Hello,

We build handling cells for foundries and forges. Our larger cells need a floor-mounted six-axis robot arm that lifts heavy castings out of one machine and sets them into the next. We expect to take 150 a year.

The payload is 500 kg, gripper included. Its centre may lie 150 mm ahead of the tool face and 100 mm off its axis. We need a reach of 3100 mm from the first axis to the wrist centre. The arm must turn at least 140° to each side, and its three main axes must reach 60°/s. It should return to a taught point within 0.5 mm.

Many of our machines load through an opening 500 mm square. The forearm and wrist must go 1.4 m into it, with the wrist rolled to any angle, and without cables that can catch on the frame.

Our grippers are drilled for ISO 9409-1-160-11-M12. The feet must stand on our floor plate, which is 800 mm square; the electrical connections may overhang at the back. Our crane allows 3200 kg for the robot without its load. We supply the control cabinet, which runs on 400 V three-phase.

The cells are dusty and are hosed down, so we ask for IP65. The robot works in shifts, and our fitters must be able to change a motor or the wrist on site. ISO 10218-1 applies. If one of the three main axes runs away, the machine itself has to stop it.

Please tell us plainly where you can't meet a figure.

Kind regards

---

**Holding 500 kg three metres out**

The payload weighs 4.9 kN, and at full stretch it hangs over 3 m from the first axis. Gravity at the shoulder and elbow therefore decides the layout.

The plain layout puts the elbow's drive at the elbow. The shoulder then carries the whole arm's moment, over 21 kNm, plus a 137 kg motor and reducer at the end of the lower arm. The shoulder reducer I can get in a 386 mm flange is rated at 9 kNm. So I choose a parallelogram. Both drives sit on the turret: the far one turns the lower arm, and the near one turns a crank whose link holds the forearm's angle. Lower arm and link are both 1185 mm long, and crank and elbow lever both 470 mm. The forearm's moment now goes down the link to its own reducer.

J2, the lower arm's axis, still carries the weight at the elbow. I estimate the forearm at 427 kg and the wrist at 152 kg. With the payload and the arm 80° forward, that gives 1079 × 9.81 × 1.185 × sin 80° = 12.4 kNm. Lower arm and link bring it to about 13.7 kNm, too much for 9. A second counterweight 1.1 m behind the shoulder would need about 560 kg and take the machine to the crane's limit. A spring balancer does it with far less mass. Three nested springs give 75 N/mm together and pull 26 kN at full lean, on a lever of 0.229 m: 6.0 kNm. The drive keeps 7.7 kNm. Leaning 45° back it keeps about 5.8. At full lean the springs see about 690 MPa, so they are shot peened and preset; merely coiled ones could sag or crack early. With the coils' curvature it is about 800, so their fatigue life must still be worked out.

J3, the forearm's axis, needs about 7.7 kNm with the load at the tool face. The 150 mm of overhang adds 4.9 × 0.15 = 0.7, so 8.4 against 9.0 with the forearm level. With the load's centre also 100 mm high and the forearm dipped by about 20°, I estimate 8.9. That counts on a grey iron counterweight of about 352 kg on the crank, some 1.1 m from the pivot. Without its 3.8 kNm the drive would fail.

The linkage pays for this when stretched. At 155° between lower arm and forearm, the lever's arm shrinks to 0.47 × sin 155° = 0.20 m, and the payload alone pulls the link with about 49 kN. I stop there, and at 35° when folded. Paired taper roller bearings carry all the link and elbow pivots.

**A forearm that fits the opening**

The three wrist motors weigh 55.5 kg together. At the wrist they would add 55.5 × 9.81 × 1.6 = 0.87 kNm to J3, which then passes 9 kNm. I put them behind the elbow and drive through a 195 mm tube with three concentric shafts: 64, 40 and 20 mm outside.

The reducers go at the wrist end, because the shafts can't carry output torque. J6 peaks at 3.1 kNm, which would put nearly 2000 MPa into the 20 mm shaft. Ahead of its 121:1 reducer and spur pair the shaft sees 35 Nm. J4's reducer is hollow and sits at the front of the forearm, so the tube itself doesn't roll.

With the load's centre 385 mm ahead of the wrist centre and 100 mm off the axis, J5 needs up to 4.9 × 0.398 = 2.0 kNm, and the hand's own weight adds roughly 0.1. J4 needs about the same with the hand bent square. Both have 2.5. J6 needs 4.9 × 0.1 = 0.5 of its 1.25 kNm.

The tube's bore is 150 mm. Just ahead of the elbow the payload bends it to about 18 MPa, which is little for ductile iron; stiffness matters more. The wrist cables climb inside the lower arm and end at the motors, so nothing runs along the forearm.

**Turning it, and stopping it**

J1 stands on a hollow reducer, with a 7.5 kW motor beside it driving a 32-tooth pinion on a 134-tooth gear. An 80 mm liner up the middle carries twelve cables. They stand free for about half a metre, so 160° of turn twists them by 350° per metre at most. The tooth play of 0.24 mm lies ahead of the 44:1 reducer. At the wrist centre it comes to 0.24 / 201 / 44 × 3071 = 0.08 mm.

J1 gives 12.25 kNm at its peak. The load at full reach has 500 × 3.456² = 5970 kg m², so acceleration stays below 2.05 rad/s², and the arm's own mass lowers it further. The payload tips the main bearing with 17 kNm of its 34. The rest has to cover the arm's overhang and braking, which I must still confirm.

A steel dog under the turret meets two buffers on the connector box. At peak torque it bears 12.25 / 0.39 = 31 kN. Its tongue, 68 by 20 mm, sees 118 MPa at the root. In a crash it bends and is renewed. Five polyurethane buffers between the cheeks end J2 and J3. One of them stops the forearm 25° above level, before the counterweight nears the base.

**Iron, joints and fitting**

The large pieces are hollow, curved and stiff. Welding them from plate would mean many seams and a lot of straightening. At 150 a year sand casting in ductile iron suits them, with cored rooms, 1.5° of draft and 3 mm of stock where they are machined. Gears are hobbed from 16MnCr5 and case hardened, with ground bores. Pins and stubs are turned from 42CrMo4. Sheet steel covers are laser cut. Motors, reducers, bearings and mitre gears are bought.

Where two dowels locate a joint that gets spares, both stay fast in one piece, and the other has one reamed hole and one slot. Spares then fit without drilling on site.

Assembly runs upwards: base with its reducer, turret, then lower arm and crank hoisted in together. The J3 reducer's case is tightened last, once the bearing between the hubs has centred it. Link, balancer, forearm, wrist and wrist motors follow, then the covers. Each motor comes off after four screws and two plugs. The wrist slides off after twelve M12 screws, because its shafts end in splined couplings. Grease rooms have ports for filling and draining.

**Against the brief**

- Payload of 500 kg at the stated offsets: to be tested. Every other axis holds it within its rated torque, but J3 has almost nothing to spare, at about 8.9 of 9.0 kNm on estimated masses. The first castings must be weighed, and the counterweight made heavier if J3 passes 9.0. The tilting loads on the reducers' bearings are still to be confirmed.
- Reach of 3100 mm: missed by 29 mm. The wrist centre gets to 3071 mm, and the tool face to 3306 mm. Lower arm and link must grow by 30 mm, to 1215, which gives 30 × sin 80° = 29.5 mm and costs J2 about 0.4 kNm. The lower arm's curved casting and its core have to be worked out anew for this, so that they still clear the elbow housing when stretched.
- Turn of 140° each way: met, 160°, of which the new J1 stop may take up to 20°.
- 60°/s on the main axes: met only as top speed, 70°/s. The motors give rated torque only to 1500 rpm, which is 36°/s at J2 and J3, so heavy lifts run slower. At 60°/s a motor can sustain at most 7.5 / 1.047 = 7.2 kNm, less than J2 and J3 need at worst. Its overload curve must cover the rest, or both need stronger motors.
- Return within 0.5 mm: to be tested. The payload bends the forearm's tube by about 1 mm, but by the same amount each time. One arc minute of play in J1's reducer would add 0.9 mm, so a limit must be agreed with its maker.
- Opening of 500 mm, 1.4 m deep: met. The straight wrist rolls within a 434 mm circle, and 1622 mm lies clear ahead of the elbow housing.
- Tool face to ISO 9409-1-160-11-M12: met, with eleven M12 threads and a dowel hole on a 160 mm circle, and a 100 mm pilot.
- Floor plate of 800 mm: met, the feet measure 690 mm square. The connector box and its plugs overhang at the back.
- 3200 kg: 2800 kg by estimate, to be weighed.
- 400 V three-phase: met, all six motors are 400 V types.
- Work in shifts: not shown. The life of reducers, bearings and springs depends on the buyer's cycle, which I still have to ask for.
- IP65: to be tested. Most turning joints have lip seals; most fixed ones have O-rings, gaskets or sealant. The balancer's drum would close metal to metal, so its cover and its rod guide's flange must be laid in sealant, as the cover's screws leave no room for an O-ring; the model doesn't call for it yet.
- Motor and wrist changed on site: missed for the motors of J2 and J3. Their brakes leave with them, so the arm has to be propped first. Steel pins must do this, locking lower arm and crank to the turret, sized for the 8.1 and 8.9 kNm that the drives hold with the longer arm; where their holes can lie is still to be worked out. A dead motor can't drive to the pins' holes, so a crane must then carry the arm there with the brake opened. For the wrist and the other four motors the need is met by the joints described; times to be tested. Before a wrist motor comes off, the hand and its gripper must rest on a stand.
- Runaway, ISO 10218-1: missed on J1 at full reach, load and speed. The payload alone then holds 4.5 kJ and the wrist another 1.1, while I estimate that the dog absorbs 5. With the motor at its limit of 3000 rpm J1 even turns at 98°/s, and the payload holds 8.7 kJ. Shock absorbers for that and the arm's own mass must replace the two buffers, and may cost at most 20° of turn each way. Even over all 20°, payload, wrist and motor push the dog with (8.7 + 2.2 + 4.3) / 0.349 / 0.39 = 112 kN. Its tongue bends at 110, so dog and connector box must be made stronger too. The stops of J2 and J3 are open too: at 72°/s payload, forearm and wrist bring 1.2 kJ to J2's, and the payload alone 1.6 kJ to J3's, on buffers 15 mm high. Buffers and lugs must be sized for this before they and the rest of the standard are tested.

Some weak spots remain. The turret's heavy roots get ultrasound on the first casting, and counterweight, drum and gear arm may still hide voids. The first of each is sawn up before any is loaded: a void could burst the drum or drop the counterweight. Rolling J4 also disturbs J5 and J6, and bending J5 disturbs J6, which the controller must correct.

The model below doesn't have the new J1 stop, the resized buffers and lugs of J2 and J3, the pins, the longer arm and link or the drum's sealant yet. All of these hold up its release.

design.py (build123d, millimetres) builds the pieces and their assembly, and ends with product, the parts list, where each made piece names the folder of its shop programs. Its other words: bodies: what moves as one, the first standing still; joins: how the copies of a body hold; joints: a tree, each at 0 in the pose drawn; loops: pins that close a linkage; couples: gears, screws, belts and cables; springs: their two ends; cables: drawn only; order: each copy with the way it comes from, and how far; show: about six seconds of the product at work; stands: false if it is held, hung or bolted down; mounted: what a wall, door or bench holds; carries: the load of its use; yearly: how many are made in a year; spec: the ratings, loads, sizes and flows of such a product; drives: what moves each axis; tools: tool points with their payload. Part 1 of 6:

FILE: design.py
"""Six-axis parallelogram robot for 500 kg, with a reach of 3100 mm."""

import functools
import math
from bisect import bisect
from itertools import accumulate

from build123d import *


SHOULDER_X, SHOULDER_Z = 295, 855  # J2 and J3, from J1 and the floor
ARM_LENGTH = 1185  # lower arm and link, between pivots
CRANK_RADIUS = 470  # crank and elbow lever
TUBE_OFFSET = 245  # elbow to the forearm's axis
FOREARM_LENGTH = 1600  # elbow to the wrist centre, along the forearm
FLANGE_X = 235  # wrist centre to the tool face
LEAN, RISE, BEND = 23, 21.5, 45.5  # lower arm back from upright, forearm up from level, hand down from the forearm
ARM_RANGE, INNER_RANGE = (-45, 80), (35, 155)  # lower arm forward from upright, and the angle between it and the forearm
RISE_LIMIT = 25  # of the forearm above level, where the counterweight nears the base
LINK_Y = -60  # middle plane of link and crank fork

# ---- Shop standards
STOCK = 3  # left on castings where they are machined
DRAFT = 1.5
PLAY = 0.05  # comes off a spigot's diameter
BORING_HEAD, SWEPT = 100, 0.15  # a pilot's seat that is too large for the boring head is swept by an end mill, and gets more play; the fitter centres the part before he tightens it
TIGHT, SNUG, SNUG_SMALL = 0.03, 0.02, 0.015  # the first comes off the seat of a pressed outer ring, and off the reamer for the hole that keeps a hardened dowel; the others go onto that of an inner ring, over 30 and of 30
SLOT_ROOM = 2  # the second dowel of a pair slides into a slot that is so much longer than it is wide
CORD, GROOVE_W, GROOVE_DEPTH = 3, 4, 2.4  # O-rings: squeezed by a fifth, in a groove that they fill to three quarters
SHIM_T, FLANGE_SHIM_T, SEALING_RING_T = 1, 0.5, 1.5
SHIM_D = {18: 25, 20: 28, 40: 50}  # DIN 988
FLAT_GASKET_T, FLAT_GASKET_FITTED = 2, 1.7
TAPER_PLUG = {10: (1, 8), 16: (1.5, 10)}  # DIN 906: pitch, length
ZERO_D, ZERO_DEPTH = 6, 10  # a reamed hole on each side of each axis; the two pins of a gauge enter both only at the axis' zero
BACKLASH = 0.12  # comes off each spur tooth
SPLINE_MODULE, SPLINE_DEPTH, SPLINE_PLAY = 1, 1.5, 0.08  # involute splines, centred on the shaft's ground tips; the play goes onto the hub, which has the shaft's seats to pass
TOOLING_HOLE = 9  # for the screws that hold a casting on the machine's plate
PITCH = {3: 0.5, 4: 0.7, 5: 0.8, 6: 1, 8: 1.25, 10: 1.5, 12: 1.75, 16: 2, 20: 2.5, 24: 3}
CLEARANCE = {3: 3.4, 4: 4.5, 5: 5.5, 6: 6.6, 8: 9, 10: 11, 12: 13.5, 16: 17.5, 20: 22, 24: 25}
COUNTERBORE = {4: 8, 5: 10, 6: 11, 8: 15, 10: 18, 12: 20, 16: 26, 20: 33, 24: 48}
SCREW_HEAD = {3: (5.5, 2.5), 4: (7, 3), 5: (8.5, 4), 6: (10, 5), 8: (13, 6), 10: (16, 8), 12: (18, 10), 16: (24, 14), 20: (30, 17)}  # ISO 4762: head, key
SHAFT_CLIP = {17: (1, 16.2, 2.3), 18: (1.2, 17, 2.4), 20: (1.2, 19, 2.6), 30: (1.5, 28.6, 3.5), 35: (1.5, 33, 3.9), 40: (1.75, 37.5, 4.4), 55: (2, 52, 5.4), 60: (2, 57, 5.8)}  # DIN 471: thickness, groove, width
BORE_CLIP = {62: (2, 65, 5.5), 90: (3, 93.5, 7.6), 95: (3, 98.5, 8.1)}  # DIN 472
CLIP_SLOT = {1: 1.3, 1.2: 1.3, 1.5: 1.6, 1.75: 2, 2: 2.15, 3: 3.15}
KEY = {17: (5, 5, 3, 2.3), 18: (6, 6, 3.5, 2.8), 22: (6, 6, 3.5, 2.8), 30: (8, 7, 4, 3.3), 35: (10, 8, 5, 3.3), 40: (12, 8, 5, 3.3)}  # DIN 6885: width, height, depth in shaft and hub
BEARING = {"6203": (17, 40, 12), "6206": (30, 62, 16), "6008": (40, 68, 15), "6011": (55, 90, 18), "6012": (60, 95, 18), "16016": (80, 125, 14), "61840": (200, 250, 24), "30209": (45, 85, 20.75), "30216": (80, 140, 28.25), "HK2016": (20, 26, 16), "HK4020": (40, 47, 20)}
TAPER_RINGS = {"30209": (19, 16), "30216": (26, 24)}  # widths of cone and cup
THRUST = (20, 35, 4)  # needle roller cage AXK2035 between two washers AS2035

# ---- Base and connector box
BASE_SIDE, BASE_FOOT, BASE_GAP, BASE_PLATE, BASE_TOP, BASE_D = 690, 145, 8, 32, 170, 504
BASE_ROOM_D, BASE_ROOM_Z, BASE_WALL = 410, 120, 28
BASE_POCKET_X, BASE_POCKET_Z, BASE_RIB_AT, BASE_RIB = 150, 116, 175, 24
ANCHORS = [(245, 305), (305, 245)]  # M24, in each foot
TUNNEL_X, TUNNEL_W, TUNNEL_Z, TUNNEL_BORE_W, TUNNEL_BORE_Z = -360, 270, 164, 196, 120
BOX_BACK, BOX_PARTING, BOX_W, BOX_LOW, BOX_HIGH, BOX_WALL, BOX_FLOOR = -492, -420, 300, 34, 285, 14, 16
STOP_LUG_W, STOP_LUG_Z, STOP_LUG_BACK, STOP_LUG_FRONT, STOP_PAD_W, STOP_PAD_Z = 150, 335, -458, -370, 56, 345
BOX_BOLTS, BOX_BOLT_Z, BOX_DOWEL_BOSS = (232, 72), 104, 14  # four M16 and two dowels lead the stop's blow into the base
BUFFER, BUFFER_X, BUFFER_Z = (30, 20, 8), -390, 306  # diameter, height, stud
LID_T, LID_SIZE, LID_R = 3, (BOX_W - 4, BOX_HIGH - BOX_LOW - 4), 14
LID_BOSS_D, LID_BOSS_L = 22, 26  # round the lid's screws, inside the box
GASKET_W, GASKET_T, GASKET_STEP = 6, 3, 2  # foam on a step round the box's rim, squeezed by a third
ENTRY_Y, ENTRY_Z, ENTRY_SIZE, ENTRY_T, ENTRY_CUT, ENTRY_SCREWS, ENTRY_PITCH = 48, 85, (80, 58), 8, (52, 36), (68, 44), (17, 18)  # cable entry plates
ENTRY_ORDER = (1, 3, 4, 2, 6, 5)  # the axes whose cables pass them, row by row
EARTH_Z, EARTH_BOSS, LUG_T, LUG_D, LUG_L = 180, 8, 2, 7.5, 23.5
NYLON_WASHER = {3: (3.2, 7, 0.5), 4: (4.3, 9, 0.8), 6: (6.4, 12, 1.6)}
SOCKET_Y, SOCKET_Z, SOCKET_HOLES, SOCKET_CUT = (-102, -34, 34, 102), 112, (32, 103), (36, 86)  # heavy connectors, size 16B
HOLDER_AT, HOLDER_PEGS, HOLDER_PEG_D = (-18, 14), (10.4, 27.4), 3.2  # of the cell's holder, from its plus pin
BOARD_SIZE, BOARD_HOLES, BOARD_T, BOARD_Z, BOARD_LIFT = (130, 60), (120, 50), 1.6, 216, 10
HATCH_CUT, HATCH_SIZE, HATCH_R = (134, 64), (162, 92), 8  # the battery board comes out on a cover of its own
POWER_D, ENCODER_D, BATTERY_D, EARTH_D = {"Main": 14, "Wrist": 12}, 8, 3, 5  # the cables
BUSH_T, BUSH_PRESS = 8, 1  # rubber discs that hold the cables in the cored holes

# ---- J1 but for the reducer's case, the pedestal and the motor
J1_SEAT, J1_PILOT, J1_CASE_LOW, J1_CASE_D, J1_FLANGE_D, J1_FLANGE_Z, J1_CASE_PILOT = 160, 380, 176, 448, 484, 312, 424
J1_CARRIER_PCD, J1_CASE_PCD, J1_BOLT_SEAT, J1_RATIO = 300, 456, 296, 44
J1_SEALS, J1_PLUG_AT = dict(sleeve=100, carrier=335, case=430), (-130, 60)
J1_SUMP_D, J1_SUMP_DEPTH, J1_DRAIN_R, J1_DRAIN_Z, J1_DRAIN_ANGLE = 250, 3, 110, 140, 105
LINER_BORE, LINER_FLANGE_T, LINER_PRESS = 80, 8, 0.08
SLEEVE_D, SLEEVE_BORE, SLEEVE_FLANGE, SLEEVE_SEAT, SLEEVE_FLANGE_T, SLEEVE_TOP, SLEEVE_PCD = 100, 88, 140, 147, 6, 384, 122
J1_MODULE, J1_PINION_TEETH, J1_GEAR_TEETH, J1_GEAR_LOW, J1_GEAR_HIGH, J1_GEAR_PILOT, J1_GEAR_PCD = 3, 32, 134, 324, 350, 130, 156
J1_MOTOR_ANGLE, J1_MOTOR_RADIUS = 256, J1_MODULE * (J1_PINION_TEETH + J1_GEAR_TEETH) / 2
PEDESTAL_Z, PEDESTAL_H, PEDESTAL_FOOT, PEDESTAL_FOOT_T, PEDESTAL_D, PEDESTAL_PILOT, PEDESTAL_TOP = 378, 177, (244, 170), 16, 152, 116, 196
PEDESTAL_SEAL_Z, PEDESTAL_BEARING_Z, PEDESTAL_SCREWS_AT, SLEEVE_SEAL_DEPTH = 4, 10, (105, 26), 13
# The dog's tongue bears the drive's peak torque, 31 kN; in a crash it bends at 110 kN and takes up 5 kJ, and is then renewed
DOG_IN, DOG_ROOT, DOG_OUT, DOG_ROOT_W, DOG_W, DOG_T, DOG_R = 256, 332, 402, 254, 68, 20, 10
DOG_SCREWS_ABOVE, DOG_SCREWS_BELOW, DOG_DOWELS_AT = (315, 110), (290, 52), (280, 100)

# ---- Turret
FOOT_D, FOOT_TOP, NECK_R, ROOF_R, ROOF_Z, GEAR_ROOM_Z, TURRET_WALL = 710, 345, 312, 252, 375, 355, 30
CHEEK_IN, CHEEK_OUT, CHEEK_BACK, CHEEK_RING_R, CHEEK_SLEEVE_R, CHEEK_SLEEVE_Y, FRONT_WALL_Z = 230, 300, 85, 214, 182, 150, 640
CHEEK_OUTLINE = [(CHEEK_BACK, 330), (NECK_R + 10, 330), (NECK_R + 2, 505, 90), (474, 728, 60), (505, 855, 100), (440, 1005, 100), (295, 1064, 100), (140, 1062, 60), (CHEEK_BACK, 1010, 30)]
CHEEK_HOLLOW = [(CHEEK_BACK + 26, ROOF_Z), (NECK_R - 20, ROOF_Z), (NECK_R - 28, 515, 90), (446, 742, 30), (CHEEK_BACK + 26, 800, 20)]
CHEEK_FLARE = [(440, 2 * NECK_R), (700, 1220)]  # height and diameter of the cone under the cheeks
CHEEK_PANEL = [(104, 716, 16), (104, 498, 22), (182, 512, 20), (300, 612, 14), (190, 640, 110)]
CHEEK_WINDOW_AT, CHEEK_WINDOW_D, CHEEK_BUSH_Y, CHEEK_BUSH_HOLES = (188, 594), 92, 279, (12, (-14, 12))
RIM_R, RIM_HOLE_R, RIM_HOLE_D, RIM_T, RIM_ARC, RIM_HOLE_ANGLES = 266, 240, 18, 26, (-28, 136), range(-15, 106, 15)
RIM_LUG, RIM_LUG_Y = [(520, 810), (590, 822, 14), (590, 890, 14), (520, 900)], (-272, -240)
TIE_LUG, TIE_LUG_Y, TIE_HOLE_AT = [(-58, 915, 15), (-36, 1052, 38), (48, 1052, 38), (95, 915, 15)], 338, (4, 1004)
BACK_WALL_ARC, BACK_WALL_Z = (170, 226), 440
PILLAR_SIDE = [(-312, 330), (-312, 410, 80), (-366, 555, 150), (-388, 700, 200), (-386, 911, 55), (-274, 911, 55), (-274, 700, 200), (-254, 450, 200), (-240, 330)]
PILLAR_CROTCH, PILLAR_FOOT_Y = 672, 165
PILLAR_TIE, PILLAR_TIE_Y = [(-310, 672), (-274, 672), (-170, 606, 100), (100, 606), (100, 340), (-180, 340), (-180, 545, 40), (-310, 560)], (245, 280)  # a wall from the pillar to the far cheek takes the balancer's pull
TURRET_TOOLING_R, TURRET_TOOLING_ANGLES = 332, (95, 103, 110, 140, 185, 200, 215, 230)

# ---- Stops of J2 and J3, between the cheeks; angles run round the shoulder from forward toward up
BUMPER, BUMPER_R, OVERRUN = (50, 15, 10), 195, 0.5  # diameter, height, stud; each meets so many degrees past the end of its range
ANVIL_ARC, ANVIL_R, ANVIL_Y, ANVIL_W = (-73, -59), (162, 234), {"lower arm": 80, "crank": -102}, 60
ANVIL_BEAM, FRONT_WALL_TOP = [(348, 634), (400, 657), (340, 560), (316, 550)], [(CHEEK_BACK + 40, 530), (600, 741)]
BUMPER_LUG = [(130, 0), (223, 0, 3), (219, 35, 12), (105, 85)]  # outward, and back from the buffer's seat
FINGER_R, FINGER_Y, FINGER_ROOT_Y, FINGER_FLARE, FINGER_BUMPER_Y = (160, 222), 40, (-66, -24), (23, 9), 15
ARM_STOPS = {1: ANVIL_ARC[0] + ARM_RANGE[0] - OVERRUN, -1: ANVIL_ARC[1] + ARM_RANGE[1] + OVERRUN}  # by the way that they look
CRANK_STOP = ANVIL_ARC[0] - RISE_LIMIT - OVERRUN
FINGER_ARC = (ARM_STOPS[1] + 90 - INNER_RANGE[0] + OVERRUN, ARM_STOPS[-1] + 90 - INNER_RANGE[1] - OVERRUN)

# ---- J2 and J3 drives
RV_SEAT_Y, RV_OUT_Y, RV_FLANGE_D, RV_FLANGE_T, RV_BODY_D, RV_BACK, RV_SPIGOT_D, RV_SPIGOT_H = 255, 135, 386, 27, 320, 40, 100, 8
RV_CARRIER_D, RV_BACK_D, RV_INPUT_D, RV_OUT_SEALS = 250, 300, 60, (140, 225)
RV_PCD, RV_SCREWS, RV_OUT_PCD, RV_OUT_SCREWS, RV_BOLT_SEAT, RV_RATIO = 350, 32, 195, 12, 0, 249
PLATE_RIM_Z, PLATE_MOTOR_Z, PLATE_BOSS_D, PLATE_SCREW_Z, PLATE_PLUG_R = 55, 70, 306, 42, 135
HUB_R, HUB_FLOOR, HUB_SPLIT_Y = 150, 46, -20

# ---- Servo motors: flange, its thickness, pilot, bolt circle, bolt, shaft, shaft length, key, stator, brake and encoder lengths, encoder, O-ring, places of the two sockets
MAIN_MOTOR = dict(side=180, flange=20, pilot=114.3, pcd=200, bolt=12, shaft=35, long=70, key=45, stator=240, brake=58, cap=30, cap_d=100, seal=125, sockets=[(86, 0, -272), (50, 0, -314)], plugs=("Main power plug", "Encoder plug"))
WRIST_MOTOR = dict(side=130, flange=14, pilot=110, pcd=145, bolt=8, shaft=22, long=57, key=36, stator=180, brake=70, cap=16, cap_d=96, seal=116, sockets=[(62, 19, -230), (62, -19, -230)], plugs=("Wrist power plug", "Encoder plug"))
MAIN_MOTOR_SCREWS = (76, 144)  # on the brake's back
PLUGS, PLUG_THREAD = {"Main power plug": (32, 42, 120, 32), "Wrist power plug": (20, 26, 105, 24), "Encoder plug": (16, 22, 92, 24)}, 8  # thread, body, length, rise
CONNECTOR, CONNECTOR_FLANGE, CONNECTOR_H, HOOD_H, GLAND_H = (43, 93), (43, 113), 29, 92, 26

# ---- Lower arm: along it, back and front edge, near and far side, fullness, parting
ARM_ROWS = [(50, -80, 132, -116, 122, 5, 0), (200, -48, 151, -116, 121, 5, 0), (270, -43, 151, -115, 119, 5, 0), (355, -41, 150, -114, 116, 5, 0), (445, -13, 150, -113, 113, 5, 0), (505, -38, 150, -112, 112, 5, 0), (660, -42, 143, -110, 110, 5, 0),
            (745, -17, 140, -109, 109, 5, 0), (815, -43, 139, -108, 108, 5, 0), (980, -43, 138, -106, 106, 5, 0), (1075, -49, 115, -105, 105, 5, 0), (1135, -60, 86, -104, 104, 5, 0), (1185, -66, 66, -103, 103, 5, 0)]
ARM_WALL, ARM_HEAD_R, ARM_HEAD_Y = 25, 92, 112
ARM_ROOM_START = (85, -52, 136, -116, 121, 5, 0)  # the core's first section, inside the hub
ARM_PAD_AT, ARM_PAD_SIZE, ARM_PAD_Y = (56, 308), (150, 100), -126
ARM_LUG_Z, ARM_LUG_X, ARM_LUG_D = 908, -84, 36
ARM_COVER_Z, ARM_COVER_X, ARM_COVER_SIZE, ARM_COVER_HOLES, ARM_WINDOW, ARM_COVER_T = 596, -46, (120, 140), (98, 118), (74, 94), 3
ARM_PORTS, ARM_PORT_D, ARM_BUSH_RING = [(70, 105, 315), (48, 94, 950)], 76, 19  # cable ways in the far side
LOOP_Y, LOOP_CLIP_ANGLES = 196, (-30, 35)  # the wrist cables' plane at the shoulder, and their two clips on the far cheek
ARM_TOOLING = [(72, 1096), (-26, 1090), (-172, -55), (-179, 25)]  # in solid metal, clear of the hollow

# ---- Balancer
TRUNNION_X, BALANCER_Y, EYE_RADIUS, EYE_LAG = -330, 200, 230, 5  # it is shortest with the arm so many degrees forward
DRUM_D, DRUM_BORE, DRUM_BACK, DRUM_FRONT, DRUM_FLOOR, DRUM_BOSS_Y, DRUM_PCD = 252, 214, -168, 336, 18, 136, 233
DRUM_BAND = (62, 92)
EAR_IN, EAR_OUT, TRUNNION_D, TRUNNION_FLANGE, TRUNNION_PCD, BUSH_WALL, BUSH_L = 138, 170, 35, 80, 60, 2, 20
ROD_D, ROD_NOSE, ROD_NUT, ROD_LENGTH, ROD_RELIEF, JAM_NUT, PISTON_T, PISTON_HUB, PISTON_NUT_Z = 35, 28, 24, 456, 4, (41, 12), 12, 44, 22
GUIDE_D, GUIDE_BACK, GUIDE_FLANGE, GUIDE_FLANGE_T, GUIDE_PCD, GUIDE_MOUTH, WIPER_Z, WIPER = 84, 125, 116, 10, 100, 56, 301, (ROD_D, 45, 7)
EYE_W, EYE_SHANK, EYE_D, EAR_BACK, DRUM_COVER_T = 25, 70, 78, 85, 10
EYE_PIN_HEAD, EYE_PIN_HEAD_T, EYE_DOWEL_R = 66, 8, 26
# Nested, 5 apart, wound right and left in turn, each on a step at both ends: wire, outside, coils, free length. Together 75 N/mm, 10 kN at their longest, 26 kN and 6 kN m at full lean.
# They are hot coiled, ground, shot peened and preset; even pressed solid they see under 800 MPa, where EN 13906-1 allows about 840
SPRINGS, SPRING_STEP = {"outer": (21, 204, 8.5, 625), "middle": (16, 152, 11, 585), "inner": (12, 110, 14, 505)}, 8

# ---- Crank, counterweight and link
FORK_IN, FORK_OUT = 40, 76  # from the link's middle plane
CRANK_END, CRANK_FLANGE_T, CRANK_FLANGE_W, CRANK_FLANGE_Z, WEIGHT_BOLT_Y, WEIGHT_BOLT_Z = -885, 32, 256, (-92, 110), 103, (-70, -17, 36, 89)
CRANK_RAIL = 44  # the flange bears on the counterweight with two rails, round the screws
CRANK_OUTLINE = [(-40, 112), (-210, 80, 200), (-430, 82, 200), (-590, 130, 150), (-655, 132, 60), (-705, 114, 80), (-865, 108), (-865, -90), (-815, -82, 30), (-775, -52, 30), (-762, -15, 20), (-645, -22, 200), (-490, -76, 150), (-210, -80, 200), (-40, -112)]
CRANK_POCKET = [(-175, 52, 20), (-316, 50, 20), (-368, -9, 20), (-368, -50, 20), (-175, -52, 20)]
CRANK_THROAT = [(-420, -20), (-398, -4), (-306, 100), (-420, 100)]  # frees the link with the arm stretched
LINK_NOTCH = [(-840, 24), (-990, 132), (-990, 160), (-840, 160)]  # frees the link with the arm folded
CRANK_SWEEP = [(-40, 0), (-40, 119), (-230, 86), (-330, 86), (-330, 0)]  # what the crank needs of the lower arm, folded
WEIGHT_OUTLINE = [(-897, 104, 30), (-1308, 140, 62), (-1300, -176, 42), (-1110, -92, 90), (-897, -116, 30)]
WEIGHT_PANEL = [(-932, 70, 14), (-1262, 100, 34), (-1254, -116, 16), (-1116, -56, 90), (-932, -78, 14)]
WEIGHT_BACK, WEIGHT_W, WEIGHT_SLOTS, WEIGHT_PITCH, WEIGHT_SLOT = -1297, 640, 9, 66, 16  # cored from below so that it freezes sound
WEIGHT_CORE = [(-940, -200), (-940, 62, 20), (-1256, 92, 30), (-1246, -200)]
WEIGHT_RECESS, WEIGHT_EYE_AT = [(-1050, 108, 8), (-1210, 122, 8), (-1210, 190), (-1050, 190)], (-1110, 1.5 * WEIGHT_PITCH, 124)  # two M16 for lifting eyes stand beside the recess
LINK_OUTLINE = [(44, 22), (-76, 282, 170), (-76, 895, 130), (48, 1163), (-48, 1207), (-180, 917, 230), (-180, 258, 270), (-48, -22)]
LINK_GATE = (-22, 47)  # a pad for the sprue, inside the crank's fork
LINK_T, LINK_EYE_R, LINK_EYE_Y, LINK_HOLES = 56, 60, 37, [(-82, 1012), (-45, 95)]

# ---- Pivot stubs: flange, its height, pilot, pilot length, journal length, bolt circle, bolt, jacking screw, bearing
ELBOW_STUB = dict(flange=190, t=18, pilot=100, long=78, journal=27, pcd=154, bolt=10, jack=8, bearing="30216")
LINK_STUB = dict(flange=125, t=14, pilot=65, long=50, journal=20, pcd=100, bolt=8, jack=6, bearing="30209")
ELBOW_CAP_D, ELBOW_CAP_T, ELBOW_CAP_BORE, ELBOW_CAP_PRESS, ELBOW_SCREW_ANGLE = 106, 5, 50, 0.09, -13
HEAD_PORTS, LINK_PORTS = (180, 0), {0: (200, 270), ARM_LENGTH: (160, 90)}  # round each eye, the angles of a grease nipple and of the plug that lets the old grease out

# ---- Elbow housing, lever and gear case, from the elbow
ELBOW_OUTLINE = [(-100, 238), (156, 238, 12), (140, 172, 60), (146, 90, 120), (124, -14, 80), (62, -102, 90), (-50, -102, 90), (-106, -20, 40), (-100, 60)]
ELBOW_GAP = [(-80, 204, 15), (112, 204, 15), (112, 128), (220, 128), (220, -150), (-220, -150), (-220, 8), (-120, 8), (-120, 126, 5), (-80, 126)]
ELBOW_Y, ELBOW_SEAT_Y, ELBOW_IN, ELBOW_BOSS_Y = 174, 176, 138, 115
CLIP_AT, CLIP_SPACER, CLIP_D, CLIP_W, CLIP_BAND, CLIP_LINER, CLIP_EYE, CLIP_END = (-68, 168), 20, 30, 15, 1, 1.8, 24, 31.5  # the wrist cables' clip on the far side
LEVER_JOINT_X, LEVER_Z, LEVER_BOLT_Y, LEVER_BOLT_Z = -150, (10, 134), (-99, -33, 33, 99), (36, 108)  # bolted on, so that a cutter reaches the gear case's seat
LEVER_OUTLINE = [(LEVER_JOINT_X + STOCK, 134), (-300, 134, 300), (-420, 100, 200), (-560, 32, 66), (-500, -96, 66), (-300, 10, 120), (LEVER_JOINT_X + STOCK, 10)]
LEVER_PLAN = [(-140, -162), (-243, LINK_Y - FORK_OUT + STOCK), (-580, LINK_Y - FORK_OUT + STOCK), (-580, LINK_Y + FORK_OUT - STOCK), (-370, LINK_Y + FORK_OUT - STOCK), (-185, 140), (-140, 140)]
LEVER_BOSS_AT, LEVER_BOSS_D, LEVER_BOSS_H = (-354, 52), 30, 5
CASE_FRONT, CASE_BACK, CASE_WALL, CASE_SEAT_T = -110, -227, 25, 24
CASE_OUTLINE = [(-175, -102, 16), (175, -102, 16), (175, 66, 16), (108, 80, 20), (80, 182, 20), (24, 208, 20), (-24, 208, 20), (-80, 182, 20), (-108, 80, 20), (-175, 66, 16)]
CASE_BOLTS, CASE_DOWELS = [(-22, -89), (22, -89), (-88, 62), (88, 62), (-157, 49), (157, 49), (-30, 186), (30, 186)], [(-128, 56), (128, 56)]
WRIST_MODULE, WRIST_TEETH, WHEEL_W = 2.5, {4: (32, 56), 5: (32, 56), 6: (38, 50)}, 20  # each axis' pinion and wheel
MOTOR_RADIUS, MOTOR_ANGLE = WRIST_MODULE * sum(WRIST_TEETH[4]) / 2, {4: 90, 5: 196, 6: -16}
WHEEL_X = {4: -114, 5: -143, 6: -173}  # front face of each axis' wheel
PINION_BACK, PINION_HUB, SET_SCREW_X = CASE_BACK + 7, 42, CASE_BACK + 24
NOSED, NOSE_BEARING_X = (4, 5), CASE_FRONT + 1  # the pinions that stand beyond their motor's shaft have a bearing in the elbow housing
ROLL_BEARING_X, TAIL_BEARING_X, TAIL_CAP_D, TAIL_CAP_PCD = -102, -206, 66, 54

# ---- Forearm and J4
TUBE_D, TUBE_BORE, TUBE_FLANGE_D, TUBE_FLANGE_T, TUBE_PCD, TUBE_SCREWS, TUBE_PILOT, TUBE_SPIGOT = 195, 150, 244, 25, 220, 16, 180, 12
TUBE_JOINTS, TUBE_BOSSES, TUBE_BOSS_Z = (213, 702, 1231), (20, 112, 556, 1040), 116
TUBE_PLUG_X, VENT_X, VENT_D, VENT_FITTING_H = 190, -28, 6, 18
J4_FLANGE_D, J4_FLANGE_T, J4_PCD, J4_SCREWS, J4_BODY_D, J4_BODY_L, J4_OUT_X, J4_OUT_D, J4_OUT_PCD, J4_RATIO = 268, 47, 242, 16, 200, 46, 1322, 212, 172, 121
J4_OUT_SEAL = 140
SHAFT = {4: (64, 46, 60), 5: (40, 25, 40), 6: (20, 0, 20)}  # outside, bore, and seats and splines of the three concentric shafts
# Each shaft has a rear length, which stays in the forearm, and a front length, which slides into a splined coupling; the three couplings lie one in another
COUPLING_X, COUPLING_WALL, COUPLING_FLOAT = 778, 6, 2
SHAFT_GAP, SPLINE_L = {4: 136, 5: 76, 6: 4}, {4: 25, 5: 25, 6: 18}
SHAFT_ENDS = {4: (-140, 1290), 5: (-169, 1553), 6: (-221, 1584)}
SHAFT_JOINTS = {axis: (COUPLING_X - gap / 2, COUPLING_X + gap / 2) for axis, gap in SHAFT_GAP.items()}
STEADY_X, STEADY_WEB, TAIL_D = 655, (652, 676), 17  # the rear lengths' front bearing, in a web of the rear tube
NEEDLE_SEAT, HOB_RUN_OUT, WHEEL_PILOT, CLIP_LAND = {4: 36, 5: 22}, 10, {4: 9, 5: 6}, 6

# ---- Wrist, from its centre
NECK_X, NECK_FLANGE_D, NECK_FLANGE_T, NECK_D, NECK_BORE, NECK_BOSS_X = J4_OUT_X - FOREARM_LENGTH, 205, 40, 138, 100, -168
CARTRIDGE_FLANGE, CARTRIDGE_T, CARTRIDGE_SEAT, CARTRIDGE_PCD, CARTRIDGE_BEARING_X = 132, 16, NECK_X + 10, 116, -170
BIG_MITRE = dict(module=3, teeth=30, width=18, bore=40, hub=56, front=52, back=78, recess=54, key=25)
SMALL_MITRE = dict(module=2.5, teeth=20, width=12, bore=18, hub=36, front=20, back=42, recess=28, key=20)
J5_SEAT_Y, J5_FLANGE_D, J5_FLANGE_T, J5_PCD, J5_PILOT, J5_BODY_D, J5_OUT_Y, J5_SPIGOT, J5_RATIO = -84, 264, 18, 240, 170, 214, -160, 80, 121
BODY_FAR_Y, BODY_SPIGOT_Y, CROSS_BEARING_Y, COUNTER_Y, COUNTER_BEARING_X = 60, 88, 46, 121, 66
ARM_HUB_D, ARM_HUB_Y, ARM_ROOM_D, SIDE_COVER_PCD, SIDE_COVER_PILOT, SIDE_COVER_T = 128, (62, 157), 86, 110, 92, 6
ARM_RING_D, ARM_RING_Y, NECK_BOSS_Z = 152, 98, 82
J6_MODULE, J6_DRIVER_TEETH, J6_GEAR_TEETH, J6_GEAR_X, J6_GEAR_HUB, COLLAR_D = 2, 70, 51, (116, 132), 8, 36
GEAR_ARM_BACK, BARREL_BACK, BARREL_EAR, BARREL_FRONT, BARREL_D, GEAR_ARM_BOLTS = 100, 136, 30, 190, 210, [(64, 64), (64, -64), (184, 68), (184, -68)]
GEAR_ARM_OUTLINE = [(-64, -64, 63), (24, -64, 40), (50, -86, 12), (199, -86, 14), (205, 0, 60), (199, 86, 14), (50, 86, 12), (24, 64, 40), (-64, 64, 63)]
J6_BODY_D, J6_FLANGE_T, J6_PCD, J6_OUT_X, J6_OUT_PCD, J6_SPIGOT, J6_RATIO = 150, 22, 186, 215, 125, 80, 121
WRIST_PLATE_T, WRIST_PLATE_R, WRIST_PLATE_END, WRIST_ROW_X, WRIST_ROW_Z = 24, 114, 181, 161, (-80, -40, 0, 40, 80)
WRIST_DOWEL_Z, WRIST_PLATE_SEAL = 60, 85
WRIST_GROUPS, WRIST_GROUP_M10, WRIST_GROUP_M8 = (97, 217, 337), [(77, -16), (77, 0), (77, 16), (57, -11), (57, 11)], [(72, -32), (72, 32)]
TOOL_D, TOOL_RIM, TOOL_PCD, TOOL_PILOT, TOOL_PILOT_DEPTH = 208, 200, 160, 100, 8  # ISO 9409-1-160-11-M12

# ---- Grease nipple, DIN 71412 A
GREASE_NIPPLE_D = 10  # thread, major diameter
GREASE_NIPPLE_DEEP = 5.5  # length of the thread
GREASE_NIPPLE_AF = 11  # hexagon, across flats
GREASE_NIPPLE_BODY = 3  # height of the hexagon
GREASE_NIPPLE_ANGLE = 0  # the head's lean from the thread's axis
GREASE_NIPPLE_Z = 3  # height at which the head's axis leaves the thread's
GREASE_NIPPLE_OUT = 0  # along the head's axis to its foot
GREASE_NIPPLE_HEAD = 6.5  # diameter of the head's bead, which the coupler grips


# ---------------------------------------------------------------- Places, outlines and bodies
WAYS = {"+x": ((1, 0, 0), (0, 1, 0)), "-x": ((-1, 0, 0), (0, -1, 0)), "+y": ((0, 1, 0), (1, 0, 0)), "-y": ((0, -1, 0), (1, 0, 0)), "+z": ((0, 0, 1), (1, 0, 0)), "-z": ((0, 0, -1), (1, 0, 0))}
SIDES = {"-y": -1, "+y": 1}
HERE = Location()


def on(way, x=0, y=0, z=0):
    """A place on a face that looks that way."""
    normal, first = WAYS[way]
    return Plane((x, y, z), first, normal).location


def up(height):
    return Pos(0, 0, height)


def down(height=0):
    """A place at that height that looks the other way."""
    return on("-z", z=height)


def polar(radius, angle):
    return radius * math.cos(math.radians(angle)), radius * math.sin(math.radians(angle))


def radial(radius, angle, x=0, y=0, z=0):
    """A place that looks outward from an axis along y, at that angle from +x toward +z."""
    return Pos(x, y, z) * Rot(0, -angle, 0) * on("+x", radius)


def circle_of(at, pcd, count, start=0):
    return [at * Pos(*polar(pcd / 2, start + 360 * k / count)) for k in range(count)]


def corners_of(at, width, height):
    return [at * Pos(u * width / 2, v * height / 2) for u in (-1, 1) for v in (-1, 1)]


def lifted(places, height):
    return [place * up(height) for place in places]


def outline(points, at=HERE):
    """A face through points (u, v) or (u, v, corner radius), lying on at and looking along its z."""
    spots, runs = [Vector(p[0], p[1]) for p in points], []
    for k, here in enumerate(spots):
        a, b = (spots[k - 1] - here).normalized(), (spots[(k + 1) % len(spots)] - here).normalized()
        radius, half = (points[k] + (0,))[2], math.radians(a.get_angle(b)) / 2
        back = radius / math.tan(half)
        runs.append((here + a * back, here + (a + b).normalized() * radius * (1 / math.sin(half) - 1), here + b * back) if radius else (here,))
    edges = []
    for run, following in zip(runs, runs[1:] + runs[:1]):
        edges += [Edge.make_three_point_arc(*run)] if len(run) == 3 else []
        edges.append(Edge.make_line(run[-1], following[0]))
    face = Face(Wire(edges))
    return (face if face.normal_at().Z > 0 else Face(Wire([e.reversed() for e in edges[::-1]]))).moved(at)


def oblong(u0, u1, v0, v1, radius=0):
    return [(u0, v0, radius), (u1, v0, radius), (u1, v1, radius), (u0, v1, radius)]


def centred(width, height, radius=0):
    return oblong(-width / 2, width / 2, -height / 2, height / 2, radius)


def sector(radius, start, end):
    """A fan that covers a circle of that radius between two angles."""
    return [(0, 0), *[polar(1.2 * radius, start + (end - start) * k / 4) for k in range(5)]]


def wedge(radii, arc):
    """Its two sides lie on rays at the angles arc."""
    return [(*polar(radii[k], arc[j]), 3) for k, j in ((0, 0), (1, 0), (1, 1), (0, 1))]


def both_sides(x, y, z):
    return [Pos(x, side * y, z) for side in (-1, 1)]


def prism(points, at, height, edge=0, taper=0, both=True):
    """An outline raised from at, with the edges of its top (and of its bottom, if both) rounded."""
    with BuildPart() as block:
        extrude(outline(points, at), amount=height, taper=taper)
        if edge:
            ends = block.faces().filter_by(Plane(at)).sort_by(Axis(at))
            fillet(ends[-1].edges() + (ends[0].edges() if both else []), edge)
    return block.part


def slab(points, near, far, edge=0):
    """A side outline (x, z) between two values of y."""
    return prism(points, on("-y", y=far), far - near, edge)


def drafted(points, at, above, below, edge=0):
    """An outline on a parting, drawn both ways with draft."""
    under = prism([(p[0], -p[1], *p[2:]) for p in points], at * Rot(180, 0, 0), below, edge, DRAFT, False)
    return prism(points, at, above, edge, DRAFT, False).fuse(under)


def spun(section, at=HERE, mode=Mode.ADD):
    """Revolves a half section of points (diameter, height) or (diameter, height, corner radius) about the z axis of at."""
    revolve(outline([(p[0] / 2, *p[1:]) for p in section], at * Rot(90, 0, 0)), Axis(at), mode=mode)


def boss(at, d, low, high, mode=Mode.ADD):
    spun([(0, low), (d, low), (d, high), (0, high)], at, mode)


def chamfered(section):
    """Replaces each point (diameter, height, chamfer) by the two ends of its chamfer."""
    points = []
    for k, (d, z, *size) in enumerate(section):
        for other in (section[k - 1], section[(k + 1) % len(section)]) if size else ():
            step = size[0] / math.hypot((other[0] - d) / 2, other[1] - z)
            points.append((d + (other[0] - d) * step, z + (other[1] - z) * step))
        points += [] if size else [(d, z)]
    return points


def loft_section(x, y0, y1, z0, z1, n, mid, slope):
    """The outline across X at x: y0 to y1 wide at height mid, z0 to z1 high; n: 2 an ellipse, 6 nearly square. Both halves lean in by slope, the draft."""
    y, half, edges = (y0 + y1) / 2, (y1 - y0) / 2, []
    for high in (z1 - mid, z0 - mid):
        lean = min(slope * abs(high), 0.6 * half)
        turns = [k * math.pi / 400 for k in range(401)]
        rise = [abs(math.sin(t)) ** (2 / n) if 0 < k < 400 else 0 for k, t in enumerate(turns)]
        fine = [Vector(x, y + (half - lean * r) * math.copysign(abs(math.cos(t)) ** (2 / n), math.cos(t)), mid + high * r) for t, r in zip(turns, rise)]
        run = [0, *accumulate((b - a).length for a, b in zip(fine, fine[1:]))]
        spots = [(bisect(run, s := run[-1] * k / 12) - 1, s) for k in range(1, 12)]
        points = [fine[0], *(fine[i] + (fine[i + 1] - fine[i]) * ((s - run[i]) / (run[i + 1] - run[i])) for i, s in spots), fine[-1]]
        ways = [Vector(0, -lean, way * high).normalized() * (run[-1] / 12) for way in (1, -1)]
        edges.append(Edge.make_spline(points, ways, parameters=list(range(13)), scale=False))
    return Wire(edges)


def lofted(rows, at, wall=0, count=34):
    """A smooth solid along X through rows (x, y0, y1, z0, z1, n, mid), taken at even steps; with wall, the room inside it."""
    rows = [(x, y0 + wall, y1 - wall, z0 + wall, z1 - wall, n, mid) for x, y0, y1, z0, z1, n, mid in rows]
    rates = [[(v - u) / (b[0] - a[0]) for u, v in zip(a, b)] for a, b in zip(rows, rows[1:])]
    slopes = [rates[0], *([2 * p * q / (p + q) if p * q > 0 else 0 for p, q in zip(a, b)] for a, b in zip(rates, rates[1:])), rates[-1]]
    wires = []
    for i in range(count):
        x = rows[0][0] + (rows[-1][0] - rows[0][0]) * i / (count - 1)
        k = min(bisect([r[0] for r in rows], x) - 1, len(rows) - 2)
        h = rows[k + 1][0] - rows[k][0]
        t = (x - rows[k][0]) / h
        row = [(1 + 2 * t) * (1 - t) ** 2 * a + t * (1 - t) ** 2 * h * p + t * t * (3 - 2 * t) * b + t * t * (t - 1) * h * q for a, b, p, q in zip(rows[k], rows[k + 1], slopes[k], slopes[k + 1])]
        wires.append(at * loft_section(*row, math.tan(math.radians(DRAFT + 0.5))))
    return Solid.make_loft(wires)


# ---------------------------------------------------------------- Machined features
FEATURES = []  # each machined feature as it is modelled; cam.py writes the programs from these


def noted(kind, **sizes):
    FEATURES.append(dict(kind=kind, **sizes))


def cut_at(places, section):
    """Takes a round tool's half section out at each place."""
    tool = Solid.revolve(outline([(d / 2, z) for d, z in section], Rot(90, 0, 0)), 360, Axis.Z)
    add([tool.moved(place) for place in places], mode=Mode.SUBTRACT)


def plain_holes(places, d, depth):
    cut_at(places, [(0, -depth), (d, -depth), (d, 0), (0, 0)])


def turned(section):
    """A piece turned about z from bar: points (diameter, height) or (diameter, height, chamfer)."""
    noted("turned", section=chamfered(section))
    spun(chamfered(section))


def skimmed(at, contour, reach):
    """Turns a casting's end, which looks along at: contour runs from the end face inward, and all between it and the diameter reach is taken off."""
    points = chamfered([(0 if reach > contour[0][0] else 2 * contour[0][0], contour[0][1]), *contour, (reach, contour[-1][1])])[1:-1]
    noted("skimmed", at=at, contour=points, reach=reach)
    spun([*points, (reach, points[-1][1]), (reach, points[0][1] + 2 * STOCK), (points[0][0], points[0][1] + 2 * STOCK)], at, Mode.SUBTRACT)


def faced(at, d, inner=0, above=2 * STOCK):
    """A round face on at, out to d."""
    noted("ring", at=at, outer=d, inner=inner, depth=0, above=above, wall=None, lead=0)
    cut_at([at], [(inner, 0), (d, 0), (d, above), (inner, above)])


def planed(at, width, height, above=2 * STOCK):
    """An oblong face on at."""
    noted("planed", at=at, width=width, height=height, above=above)
    extrude(outline(centred(width, height, 10), at), amount=above, mode=Mode.SUBTRACT)


def bored(at, d, depth, lead=1, above=0):
    """A seat with a lead-in and a shoulder."""
    noted("ring", at=at, outer=d, inner=0, depth=depth, above=above, wall="outer", lead=lead)
    cut_at([at], [(0, -depth), (d, -depth), *([(d, -lead), (d + 2 * lead, 0), (0, 0)] if lead else [(d, above), (0, above)])])


def pilot_seat(at, d, depth, lead=1):
    """A seat that a pilot of the size d slides into."""
    bored(at, d + SWEPT * (d > BORING_HEAD), depth, lead)


def spigot(at, d, length, room, lead=1):
    """A spigot whose end lies on at, cleared out to the diameter room."""
    noted("ring", at=at, outer=room, inner=d, depth=length, above=0, wall="inner", lead=lead)
    cut_at([at], [(d, -length), (room, -length), (room, 0), (d - 2 * lead, 0), (d, -lead)])


def grooved(at, d, root, low, high):
    """A groove in the round face d, down (or out) to root, between two heights on at."""
    noted("groove", at=at, d=d, root=root, low=low, high=high)
    past = d + (2 if d > root else -2)
    cut_at([at], [(root, low), (past, low), (past, high), (root, high)])


def seal_waist(at, d, middle):
    """An O-ring's groove round the spigot d."""
    grooved(at, d, d - 2 * GROOVE_DEPTH, middle - GROOVE_W / 2, middle + GROOVE_W / 2)


def seal_groove(at, bore):
    """The groove of an O-ring with that bore, in the face at."""
    inner, outer = bore + CORD - GROOVE_W, bore + CORD + GROOVE_W
    noted("seal", at=at, inner=inner, outer=outer, depth=GROOVE_DEPTH)
    cut_at([at], [(inner, -GROOVE_DEPTH), (outer, -GROOVE_DEPTH), (outer, 0), (inner, 0)])


def rebated(at, width, height, radius, depth):
    """A step round an oblong rim, which stays standing on the face at."""
    noted("outline", at=at, width=width, height=height, radius=radius, depth=depth)
    extrude(outline(centred(width + 36, height + 36, radius + 18), at) - outline(centred(width, height, radius), at), amount=-depth, mode=Mode.SUBTRACT)


def clip_groove(at, d, shoulder, way, inside=False):
    """The groove of a circlip that stands on the height shoulder and is thick toward way."""
    thick, root, _ = (BORE_CLIP if inside else SHAFT_CLIP)[d]
    grooved(at, d, root, *sorted((shoulder, shoulder + way * CLIP_SLOT[thick])))


def drilled(places, d, depth, sunk=0, head=0):
    """Through holes, depth long below their places; with sunk, a counterbore of the diameter head stands so high above them."""
    noted("hole", places=places, d=d, depth=depth, sunk=sunk, head=head)
    cut_at(places, [(0, -depth), (d, -depth), (d, 0), *([(head, 0), (head, sunk), (0, sunk)] if sunk else [(0, 0)])])


def screw_holes(places, m, depth, sunk=0):
    drilled(places, CLEARANCE[m], depth, sunk, COUNTERBORE.get(m, 0))


def tapped(places, m, depth, through=False, pitch=None):
    pitch = pitch or PITCH[m]
    core, deep = round((m - pitch) * 4) / 4 if m > 12 else round(m - pitch + 0.001, 1), depth + 2 * pitch
    noted("tap", places=places, m=m, pitch=pitch, core=core, depth=depth, deep=deep, through=through)
    cut_at(places, [(0, 0), (m, 0), (m, -depth), *([(0, -depth)] if through else [(core, -depth), (core, -deep), (0, -deep - 0.18 * core)])])


def reamed(places, d, depth):
    """Blind dowel holes."""
    noted("ream", places=places, d=d, depth=depth)
    cut_at(places, [(0, 0), (d, 0), (d, -depth), (d - 0.2, -depth), (d - 0.2, -depth - 0.5), (0, -depth - 0.5 - 0.18 * d)])


def hole_and_slot(places, d, depth):
    """For two dowels that are fast in the other piece: a reamed hole locates, and a slot that points at it stops the turning."""
    (hole, slot), width = places, d + PLAY
    at = Plane(slot.position, slot.position - hole.position, Plane(slot).z_dir).location
    reamed([hole], d, depth)
    noted("slot", places=[at], width=width, length=width + SLOT_ROOM, depth=depth)
    extrude(outline(centred(width + SLOT_ROOM, width, width / 2 - 0.001), at), amount=-depth, mode=Mode.SUBTRACT)


def zero_hole(at):
    """It starts a little above the cast face at."""
    reamed([at * up(2)], ZERO_D, ZERO_DEPTH)


def grease_ports(places, wall, m=10):
    """Threads for taper plugs or nipples, and the ways on from them through a wall so thick."""
    pitch, length = TAPER_PLUG[m]
    drilled(places, m - pitch, wall)
    tapped(places, m, length + 3, pitch=pitch)


def tooling_holes(places, sunk=0, thick=0):
    """Holes right through the casting; on a face that is milled, the screw's head is sunk, and with thick on the far face too."""
    noted("tooling", places=places, sunk=sunk, thick=thick)
    plain_holes(lifted(places, 1500), TOOLING_HOLE, 3000)
    if sunk:
        cut_at(places + [p * down(-thick) for p in places if thick], [(0, -sunk - 4.2), (14, -sunk), (14, 3 * STOCK), (0, 3 * STOCK)])


def key_at(d, middle):
    """The floor of a keyseat on the +x side of a shaft along z."""
    return on("+x", d / 2 - KEY[d][2], 0, middle) * Rot(0, 0, 90)


def keyseat(d, middle, length):
    """A closed keyway in a shaft."""
    (width, _, depth, _), at = KEY[d], key_at(d, middle)
    noted("keyseat", at=at, width=width, length=length, depth=depth)
    extrude(outline(centred(length, width, width / 2 - 0.001), at), amount=depth + 1, mode=Mode.SUBTRACT)


def keyway(d, low, high):
    """An open keyway on the +x side of a bore along z."""
    width, _, _, depth = KEY[d]
    noted("keyway", width=width, to=d / 2 + depth, low=low, high=high)
    extrude(outline(oblong(0, d / 2 + depth, -width / 2, width / 2), up(low)), amount=high - low, mode=Mode.SUBTRACT)


def flank(module, teeth, backlash):
    """Three points (radius, angle from the middle of the gap) on an involute flank of 20 degrees, from near the root to past the tip."""
    pitch, base = module * teeth / 2, module * teeth / 2 * math.cos(math.radians(20))
    involute = lambda r: math.tan(a := math.acos(min(base / r, 1))) - a
    return [(r, math.degrees((math.pi * module / 4 + backlash / 2) / pitch + involute(r) - involute(pitch))) for r in (pitch - 0.92 * module, pitch, pitch + 1.1 * module)]

def gap_wire(spot, module, teeth, backlash):
    """The outline of one tooth gap; spot(radius, angle) says where a point lies."""
    low, middle, high = flank(module, teeth, backlash)
    root, shift = module * teeth / 2 - 1.25 * module, math.degrees(0.66 / teeth)
    floor, bend = (root, low[1] - shift), (root + 0.1 * module, low[1] - 0.33 * shift)
    edges = [Edge.make_three_point_arc(*[spot(r, side * a) for r, a in run]) for side in (1, -1) for run in ((floor, bend, low), (low, middle, high))]
    return Wire([*edges, Edge.make_line(spot(*floor), spot(root, -floor[1])), Edge.make_three_point_arc(*[spot(high[0], side * high[1]) for side in (1, 0, -1)])])


def hobbed(module, teeth, low, high):
    """Spur teeth on a blank along z, with a tooth toward +x."""
    noted("teeth", module=module, teeth=teeth, low=low, high=high)
    gap = Solid.extrude(Face(gap_wire(lambda r, a: Vector(*polar(r, a), low), module, teeth, BACKLASH)), Vector(0, 0, high - low))
    add([gap.moved(Rot(0, 0, (k + 0.5) * 360 / teeth)) for k in range(teeth)], mode=Mode.SUBTRACT)


def splined(d, end, inner):
    """An involute spline on the shaft d, from its end to the height inner; the hob runs out into a groove beyond."""
    hobbed(SPLINE_MODULE, d // SPLINE_MODULE - 2, *sorted((end, inner)))
    grooved(HERE, d, d - 4.7 * SPLINE_MODULE, *sorted((inner, inner + math.copysign(HOB_RUN_OUT, inner - end))))


def spline_outline(d):
    """The broach for a hub on that spline."""
    teeth = d // SPLINE_MODULE - 2
    (low, a), pitch, (high, b) = flank(SPLINE_MODULE, teeth, 0)
    root, tip = d / 2 - SPLINE_DEPTH - 0.1, (d + SPLINE_PLAY) / 2
    side = [(root, pitch[1] + (a - pitch[1]) * (pitch[0] - root) / (pitch[0] - low)), pitch, (tip, b - (b - pitch[1]) * (high - tip) / (high - pitch[0]))]
    return [polar(r, (k + 0.5) * 360 / teeth + way * angle) for k in range(teeth) for way in (-1, 1) for r, angle in side[::way]]


def spline_way(d, low, high):
    """The hub's side of that spline, in a bore along z."""
    noted("spline", outline=spline_outline(d), low=low, high=high)
    extrude(outline(spline_outline(d), up(low)), amount=high - low, mode=Mode.SUBTRACT)


def meshed(driver, teeth, at, mine, bevel=False):
    """Turns the place at, whose x axis points toward the driver, until its gear's teeth lie in the driver's gaps."""
    a, b = Plane(driver), Plane(at)
    toward = b.z_dir if bevel else -b.x_dir
    return at * Rot(0, 0, (math.degrees(math.atan2(toward.dot(a.y_dir), toward.dot(a.x_dir))) * teeth + 180) / mine)


SHOULDER = Pos(SHOULDER_X, 0, SHOULDER_Z)
ARM = SHOULDER * Rot(0, -LEAN, 0)
CRANK = SHOULDER * Rot(0, -RISE, 0)
LINK = Pos((CRANK * Pos(-CRANK_RADIUS, LINK_Y, 0)).position) * Rot(0, -LEAN, 0)
ELBOW = Pos((ARM * up(ARM_LENGTH)).position) * Rot(0, -RISE, 0)
TUBE = ELBOW * up(TUBE_OFFSET)
SHAFTS = TUBE * on("+x")
WRIST = TUBE * Pos(FOREARM_LENGTH, 0, 0)
HAND = WRIST * Rot(0, BEND, 0)
PEDESTAL = Pos(*polar(J1_MOTOR_RADIUS, J1_MOTOR_ANGLE), PEDESTAL_Z)
DRIVE = {2: SHOULDER * on("+y", y=RV_SEAT_Y) * Rot(0, 0, 180), 3: SHOULDER * on("-y", y=-RV_SEAT_Y)}
EAR = Rot(0, -EYE_LAG, 0)
EYE_PIN = EAR * on("+y", -EYE_RADIUS)
EYE_DOWEL = down(EAR_BACK) * Pos(EYE_DOWEL_R, 0)
TRUNNION, EYE = Vector(TRUNNION_X, BALANCER_Y, SHOULDER_Z), (ARM * EYE_PIN * up(BALANCER_Y)).position
DRUM = Plane(TRUNNION, (0, 1, 0), EYE - TRUNNION).location
EYE_AT = (EYE - TRUNNION).length
ROD_END_AT = ROD_LENGTH + ROD_RELIEF + JAM_NUT[1]
PISTON_AT = EYE_AT - EYE_SHANK - ROD_END_AT
SPRING_SEAT = {size: k * SPRING_STEP for k, size in enumerate(SPRINGS)}
SPRING_FITTED = {size: DRUM_FRONT - DRUM_FLOOR - PISTON_AT - 2 * seat for size, seat in SPRING_SEAT.items()}
SPRING_PILOT = [outside - 2 * wire - 2 for wire, outside, _, _ in SPRINGS.values()]

# ---- Bolt patterns, each in the frame of the piece that is tapped
SLEEVE_HOLES = circle_of(up(SLEEVE_SEAT), SLEEVE_PCD, 4, 45)
J1_CARRIER_HOLES = circle_of(up(J1_SEAT), J1_CARRIER_PCD, 12)
J1_GEAR_HOLES = circle_of(up(J1_GEAR_LOW), J1_GEAR_PCD, 8)
J1_CASE_HOLES = [p for p in circle_of(up(J1_FLANGE_Z), J1_CASE_PCD, 24) if abs(p.position.X - PEDESTAL.position.X) > PEDESTAL_FOOT[0] / 2 + 12 or p.position.Y > -130]
J1_PLUGS = [Pos(J1_PLUG_AT[0], side * J1_PLUG_AT[1], ROOF_Z - 2) for side in (-1, 1)]
PEDESTAL_HOLES = corners_of(HERE, *[2 * v for v in PEDESTAL_SCREWS_AT])
DOG_HOLES, DOG_THREADS, DOG_DOWELS = (both_sides(*at, J1_FLANGE_Z) for at in (DOG_SCREWS_ABOVE, DOG_SCREWS_BELOW, DOG_DOWELS_AT))
BOX_HOLES = corners_of(on("-x", TUNNEL_X, 0, BOX_BOLT_Z), *BOX_BOLTS)
BOX_DOWELS = [on("-x", TUNNEL_X, side * BOX_BOLTS[0] / 2, BOX_BOLT_Z) for side in (-1, 1)]
LID = on("-x", BOX_BACK, 0, (BOX_LOW + BOX_HIGH) / 2)
LID_HOLES = [LID * Pos(u * (BOX_W / 2 - 15), v * ((BOX_HIGH - BOX_LOW) / 2 - 15)) for u in (-1, 0, 1) for v in (-1, 0, 1) if u or v]
ENTRIES = [on("+x", TUNNEL_X, side * ENTRY_Y, ENTRY_Z) for side in (-1, 1)]
ENTRY_HOLES = [(u * ENTRY_PITCH[0], v * ENTRY_PITCH[1] / 2) for v in (-1, 1) for u in (-1, 0, 1)]
BOX_EARTH, BASE_EARTH = on("-x", TUNNEL_X - BOX_FLOOR - EARTH_BOSS, 0, EARTH_Z), Pos(TUNNEL_X + 35, 80, TUNNEL_Z - 2) * Rot(0, 0, 90)
SOCKETS = [on("-x", BOX_BACK - LID_T, y, SOCKET_Z) for y in SOCKET_Y]
HATCH = on("-x", BOX_BACK - LID_T, 0, BOARD_Z)
HATCH_HOLES = [Pos(u * (HATCH_SIZE[0] + HATCH_CUT[0]) / 4, v * (HATCH_SIZE[1] + HATCH_CUT[1]) / 4) for u in (-1, 0, 1) for v in (-1, 1)]
BOARD = on("+x", BOX_BACK - LID_T - FLAT_GASKET_FITTED + BOARD_LIFT, 0, BOARD_Z)
BUFFERS = [on(way, BUFFER_X, side * STOP_LUG_W / 2, BUFFER_Z) for way, side in SIDES.items()]
RV_HOLES = circle_of(HERE, RV_PCD, RV_SCREWS, 180 / RV_SCREWS)
RV_OUT_HOLES = circle_of(up(RV_OUT_Y - RV_SEAT_Y), RV_OUT_PCD, RV_OUT_SCREWS)
RV_OUTPUT = {2: ARM * on("+y", y=RV_SEAT_Y), 3: CRANK * on("-y", y=-RV_SEAT_Y)}
TRUNNION_SEATS = [on(way, TRUNNION_X, BALANCER_Y + side * EAR_OUT, SHOULDER_Z) for way, side in SIDES.items()]
DRUM_HOLES = circle_of(on("-z", z=DRUM_BACK), DRUM_PCD, 8, 22.5)
GUIDE_HOLES = circle_of(up(DRUM_FRONT), GUIDE_PCD, 4, 45)
ARM_COVER_SEAT = on("-x", ARM_COVER_X, 0, ARM_COVER_Z)
ARM_CLIP = on("+y", 0, LOOP_Y - CLIP_D / 2 - CLIP_LINER - CLIP_BAND, ARM_PORTS[0][2] + CLIP_EYE) * Rot(0, 0, -90)
CHEEK_CLIPS = [SHOULDER * radial(CHEEK_SLEEVE_R, angle, y=LOOP_Y - CLIP_EYE) * Rot(0, 0, 180) for angle in LOOP_CLIP_ANGLES]
FORK_SEATS = [on(way, -CRANK_RADIUS, LINK_Y + side * FORK_OUT) for way, side in SIDES.items()]
ELBOW_SEATS = [on(way, y=side * ELBOW_SEAT_Y) * Rot(0, 0, -side * ELBOW_SCREW_ANGLE) for way, side in SIDES.items()]
WEIGHT_HOLES = [on("+x", CRANK_END, LINK_Y + side * WEIGHT_BOLT_Y, z) for side in (-1, 1) for z in WEIGHT_BOLT_Z]
WEIGHT_DOWELS = [on("+x", CRANK_END, LINK_Y + side * WEIGHT_BOLT_Y, sum(WEIGHT_BOLT_Z) / 4) for side in (-1, 1)]
LEVER_HOLES = [on("+x", LEVER_JOINT_X, y, z) for y in LEVER_BOLT_Y for z in LEVER_BOLT_Z]
LEVER_DOWELS = [on("+x", LEVER_JOINT_X, y, sum(LEVER_Z) / 2) for y in (-66, 66)]
LEVER_BOSS = on("-y", LEVER_BOSS_AT[0], LINK_Y - FORK_OUT + STOCK - LEVER_BOSS_H, LEVER_BOSS_AT[1])
CLIP_SEAT = on("+y", CLIP_AT[0], ELBOW_Y - 2, CLIP_AT[1]) * Rot(0, 0, 180)
CASE_HOLES = [on("-x", CASE_FRONT, y, TUBE_OFFSET + z) for y, z in CASE_BOLTS]
CASE_DOWEL_HOLES = [on("-x", CASE_FRONT, y, TUBE_OFFSET + z) for y, z in CASE_DOWELS]
MOTOR_SEATS = {axis: on("-x", CASE_BACK, *polar(MOTOR_RADIUS, angle)) for axis, angle in MOTOR_ANGLE.items()}
TAIL_CAP_HOLES = circle_of(on("-x", CASE_BACK), TAIL_CAP_PCD, 3, 90)
TUBE_HOLES = [circle_of(on("+x", x), TUBE_PCD, TUBE_SCREWS, 180 / TUBE_SCREWS) for x in TUBE_JOINTS[:2]]
J4_HOLES = circle_of(up(TUBE_JOINTS[2]), J4_PCD, J4_SCREWS)
J4_OUT_HOLES = circle_of(up(J4_OUT_X), J4_OUT_PCD, 12, 15)
CARTRIDGE_HOLES = circle_of(on("-x", CARTRIDGE_SEAT), CARTRIDGE_PCD, 4, 45)
J5_SEAT = on("-y", y=J5_SEAT_Y)
J5_HOLES = circle_of(HERE, J5_PCD, 12)
PLATE_HOLES = {m: [up(J5_SEAT_Y - J5_OUT_Y) * Pos(*polar(r, group + a)) for group in WRIST_GROUPS for r, a in spots] for m, spots in ((10, WRIST_GROUP_M10), (8, WRIST_GROUP_M8))}
ROW_HOLES = [on("-y", WRIST_ROW_X, J5_OUT_Y, z) for z in WRIST_ROW_Z]
ROW_DOWELS = [on("-y", WRIST_ROW_X, J5_OUT_Y, side * WRIST_DOWEL_Z) for side in (-1, 1)]
SIDE_COVER_HOLES = circle_of(on("+y", y=ARM_HUB_Y[1]), SIDE_COVER_PCD, 6, 30)
BARREL_HOLES = [on("+x", BARREL_BACK, y, z) for y, z in GEAR_ARM_BOLTS]
BARREL_DOWELS = [on("-x", BARREL_BACK, 87, side * 77) for side in (-1, 1)]
J6_HOLES = circle_of(up(BARREL_FRONT), J6_PCD, 12)
J6_OUT_HOLES = circle_of(up(J6_OUT_X), J6_OUT_PCD, 12, 15)
PLATE_PLUGS = [Pos(0, side * PLATE_PLUG_R, PLATE_MOTOR_Z) for side in (-1, 1)]  # to fill and to drain
CASE_PLUG, CASE_DRAIN = Pos(CASE_FRONT - 26, 0, 206), on("-x", CASE_BACK, 0, -60)
NOSE_SEATS = [on("-x", CASE_FRONT, *polar(MOTOR_RADIUS, MOTOR_ANGLE[axis])) for axis in NOSED]
TUBE_DOWELS = [on("+x", x, 0, TUBE_PCD / 2) for x in TUBE_JOINTS[:2]]

# ---- Grease ports, an inlet and an outlet for each room
J4_PORTS = [up(TUBE_JOINTS[2] + 16) * Rot(0, 0, side * (90 - 180 / J4_SCREWS)) * on("+x", J4_FLANGE_D / 2) for side in (-1, 1)]
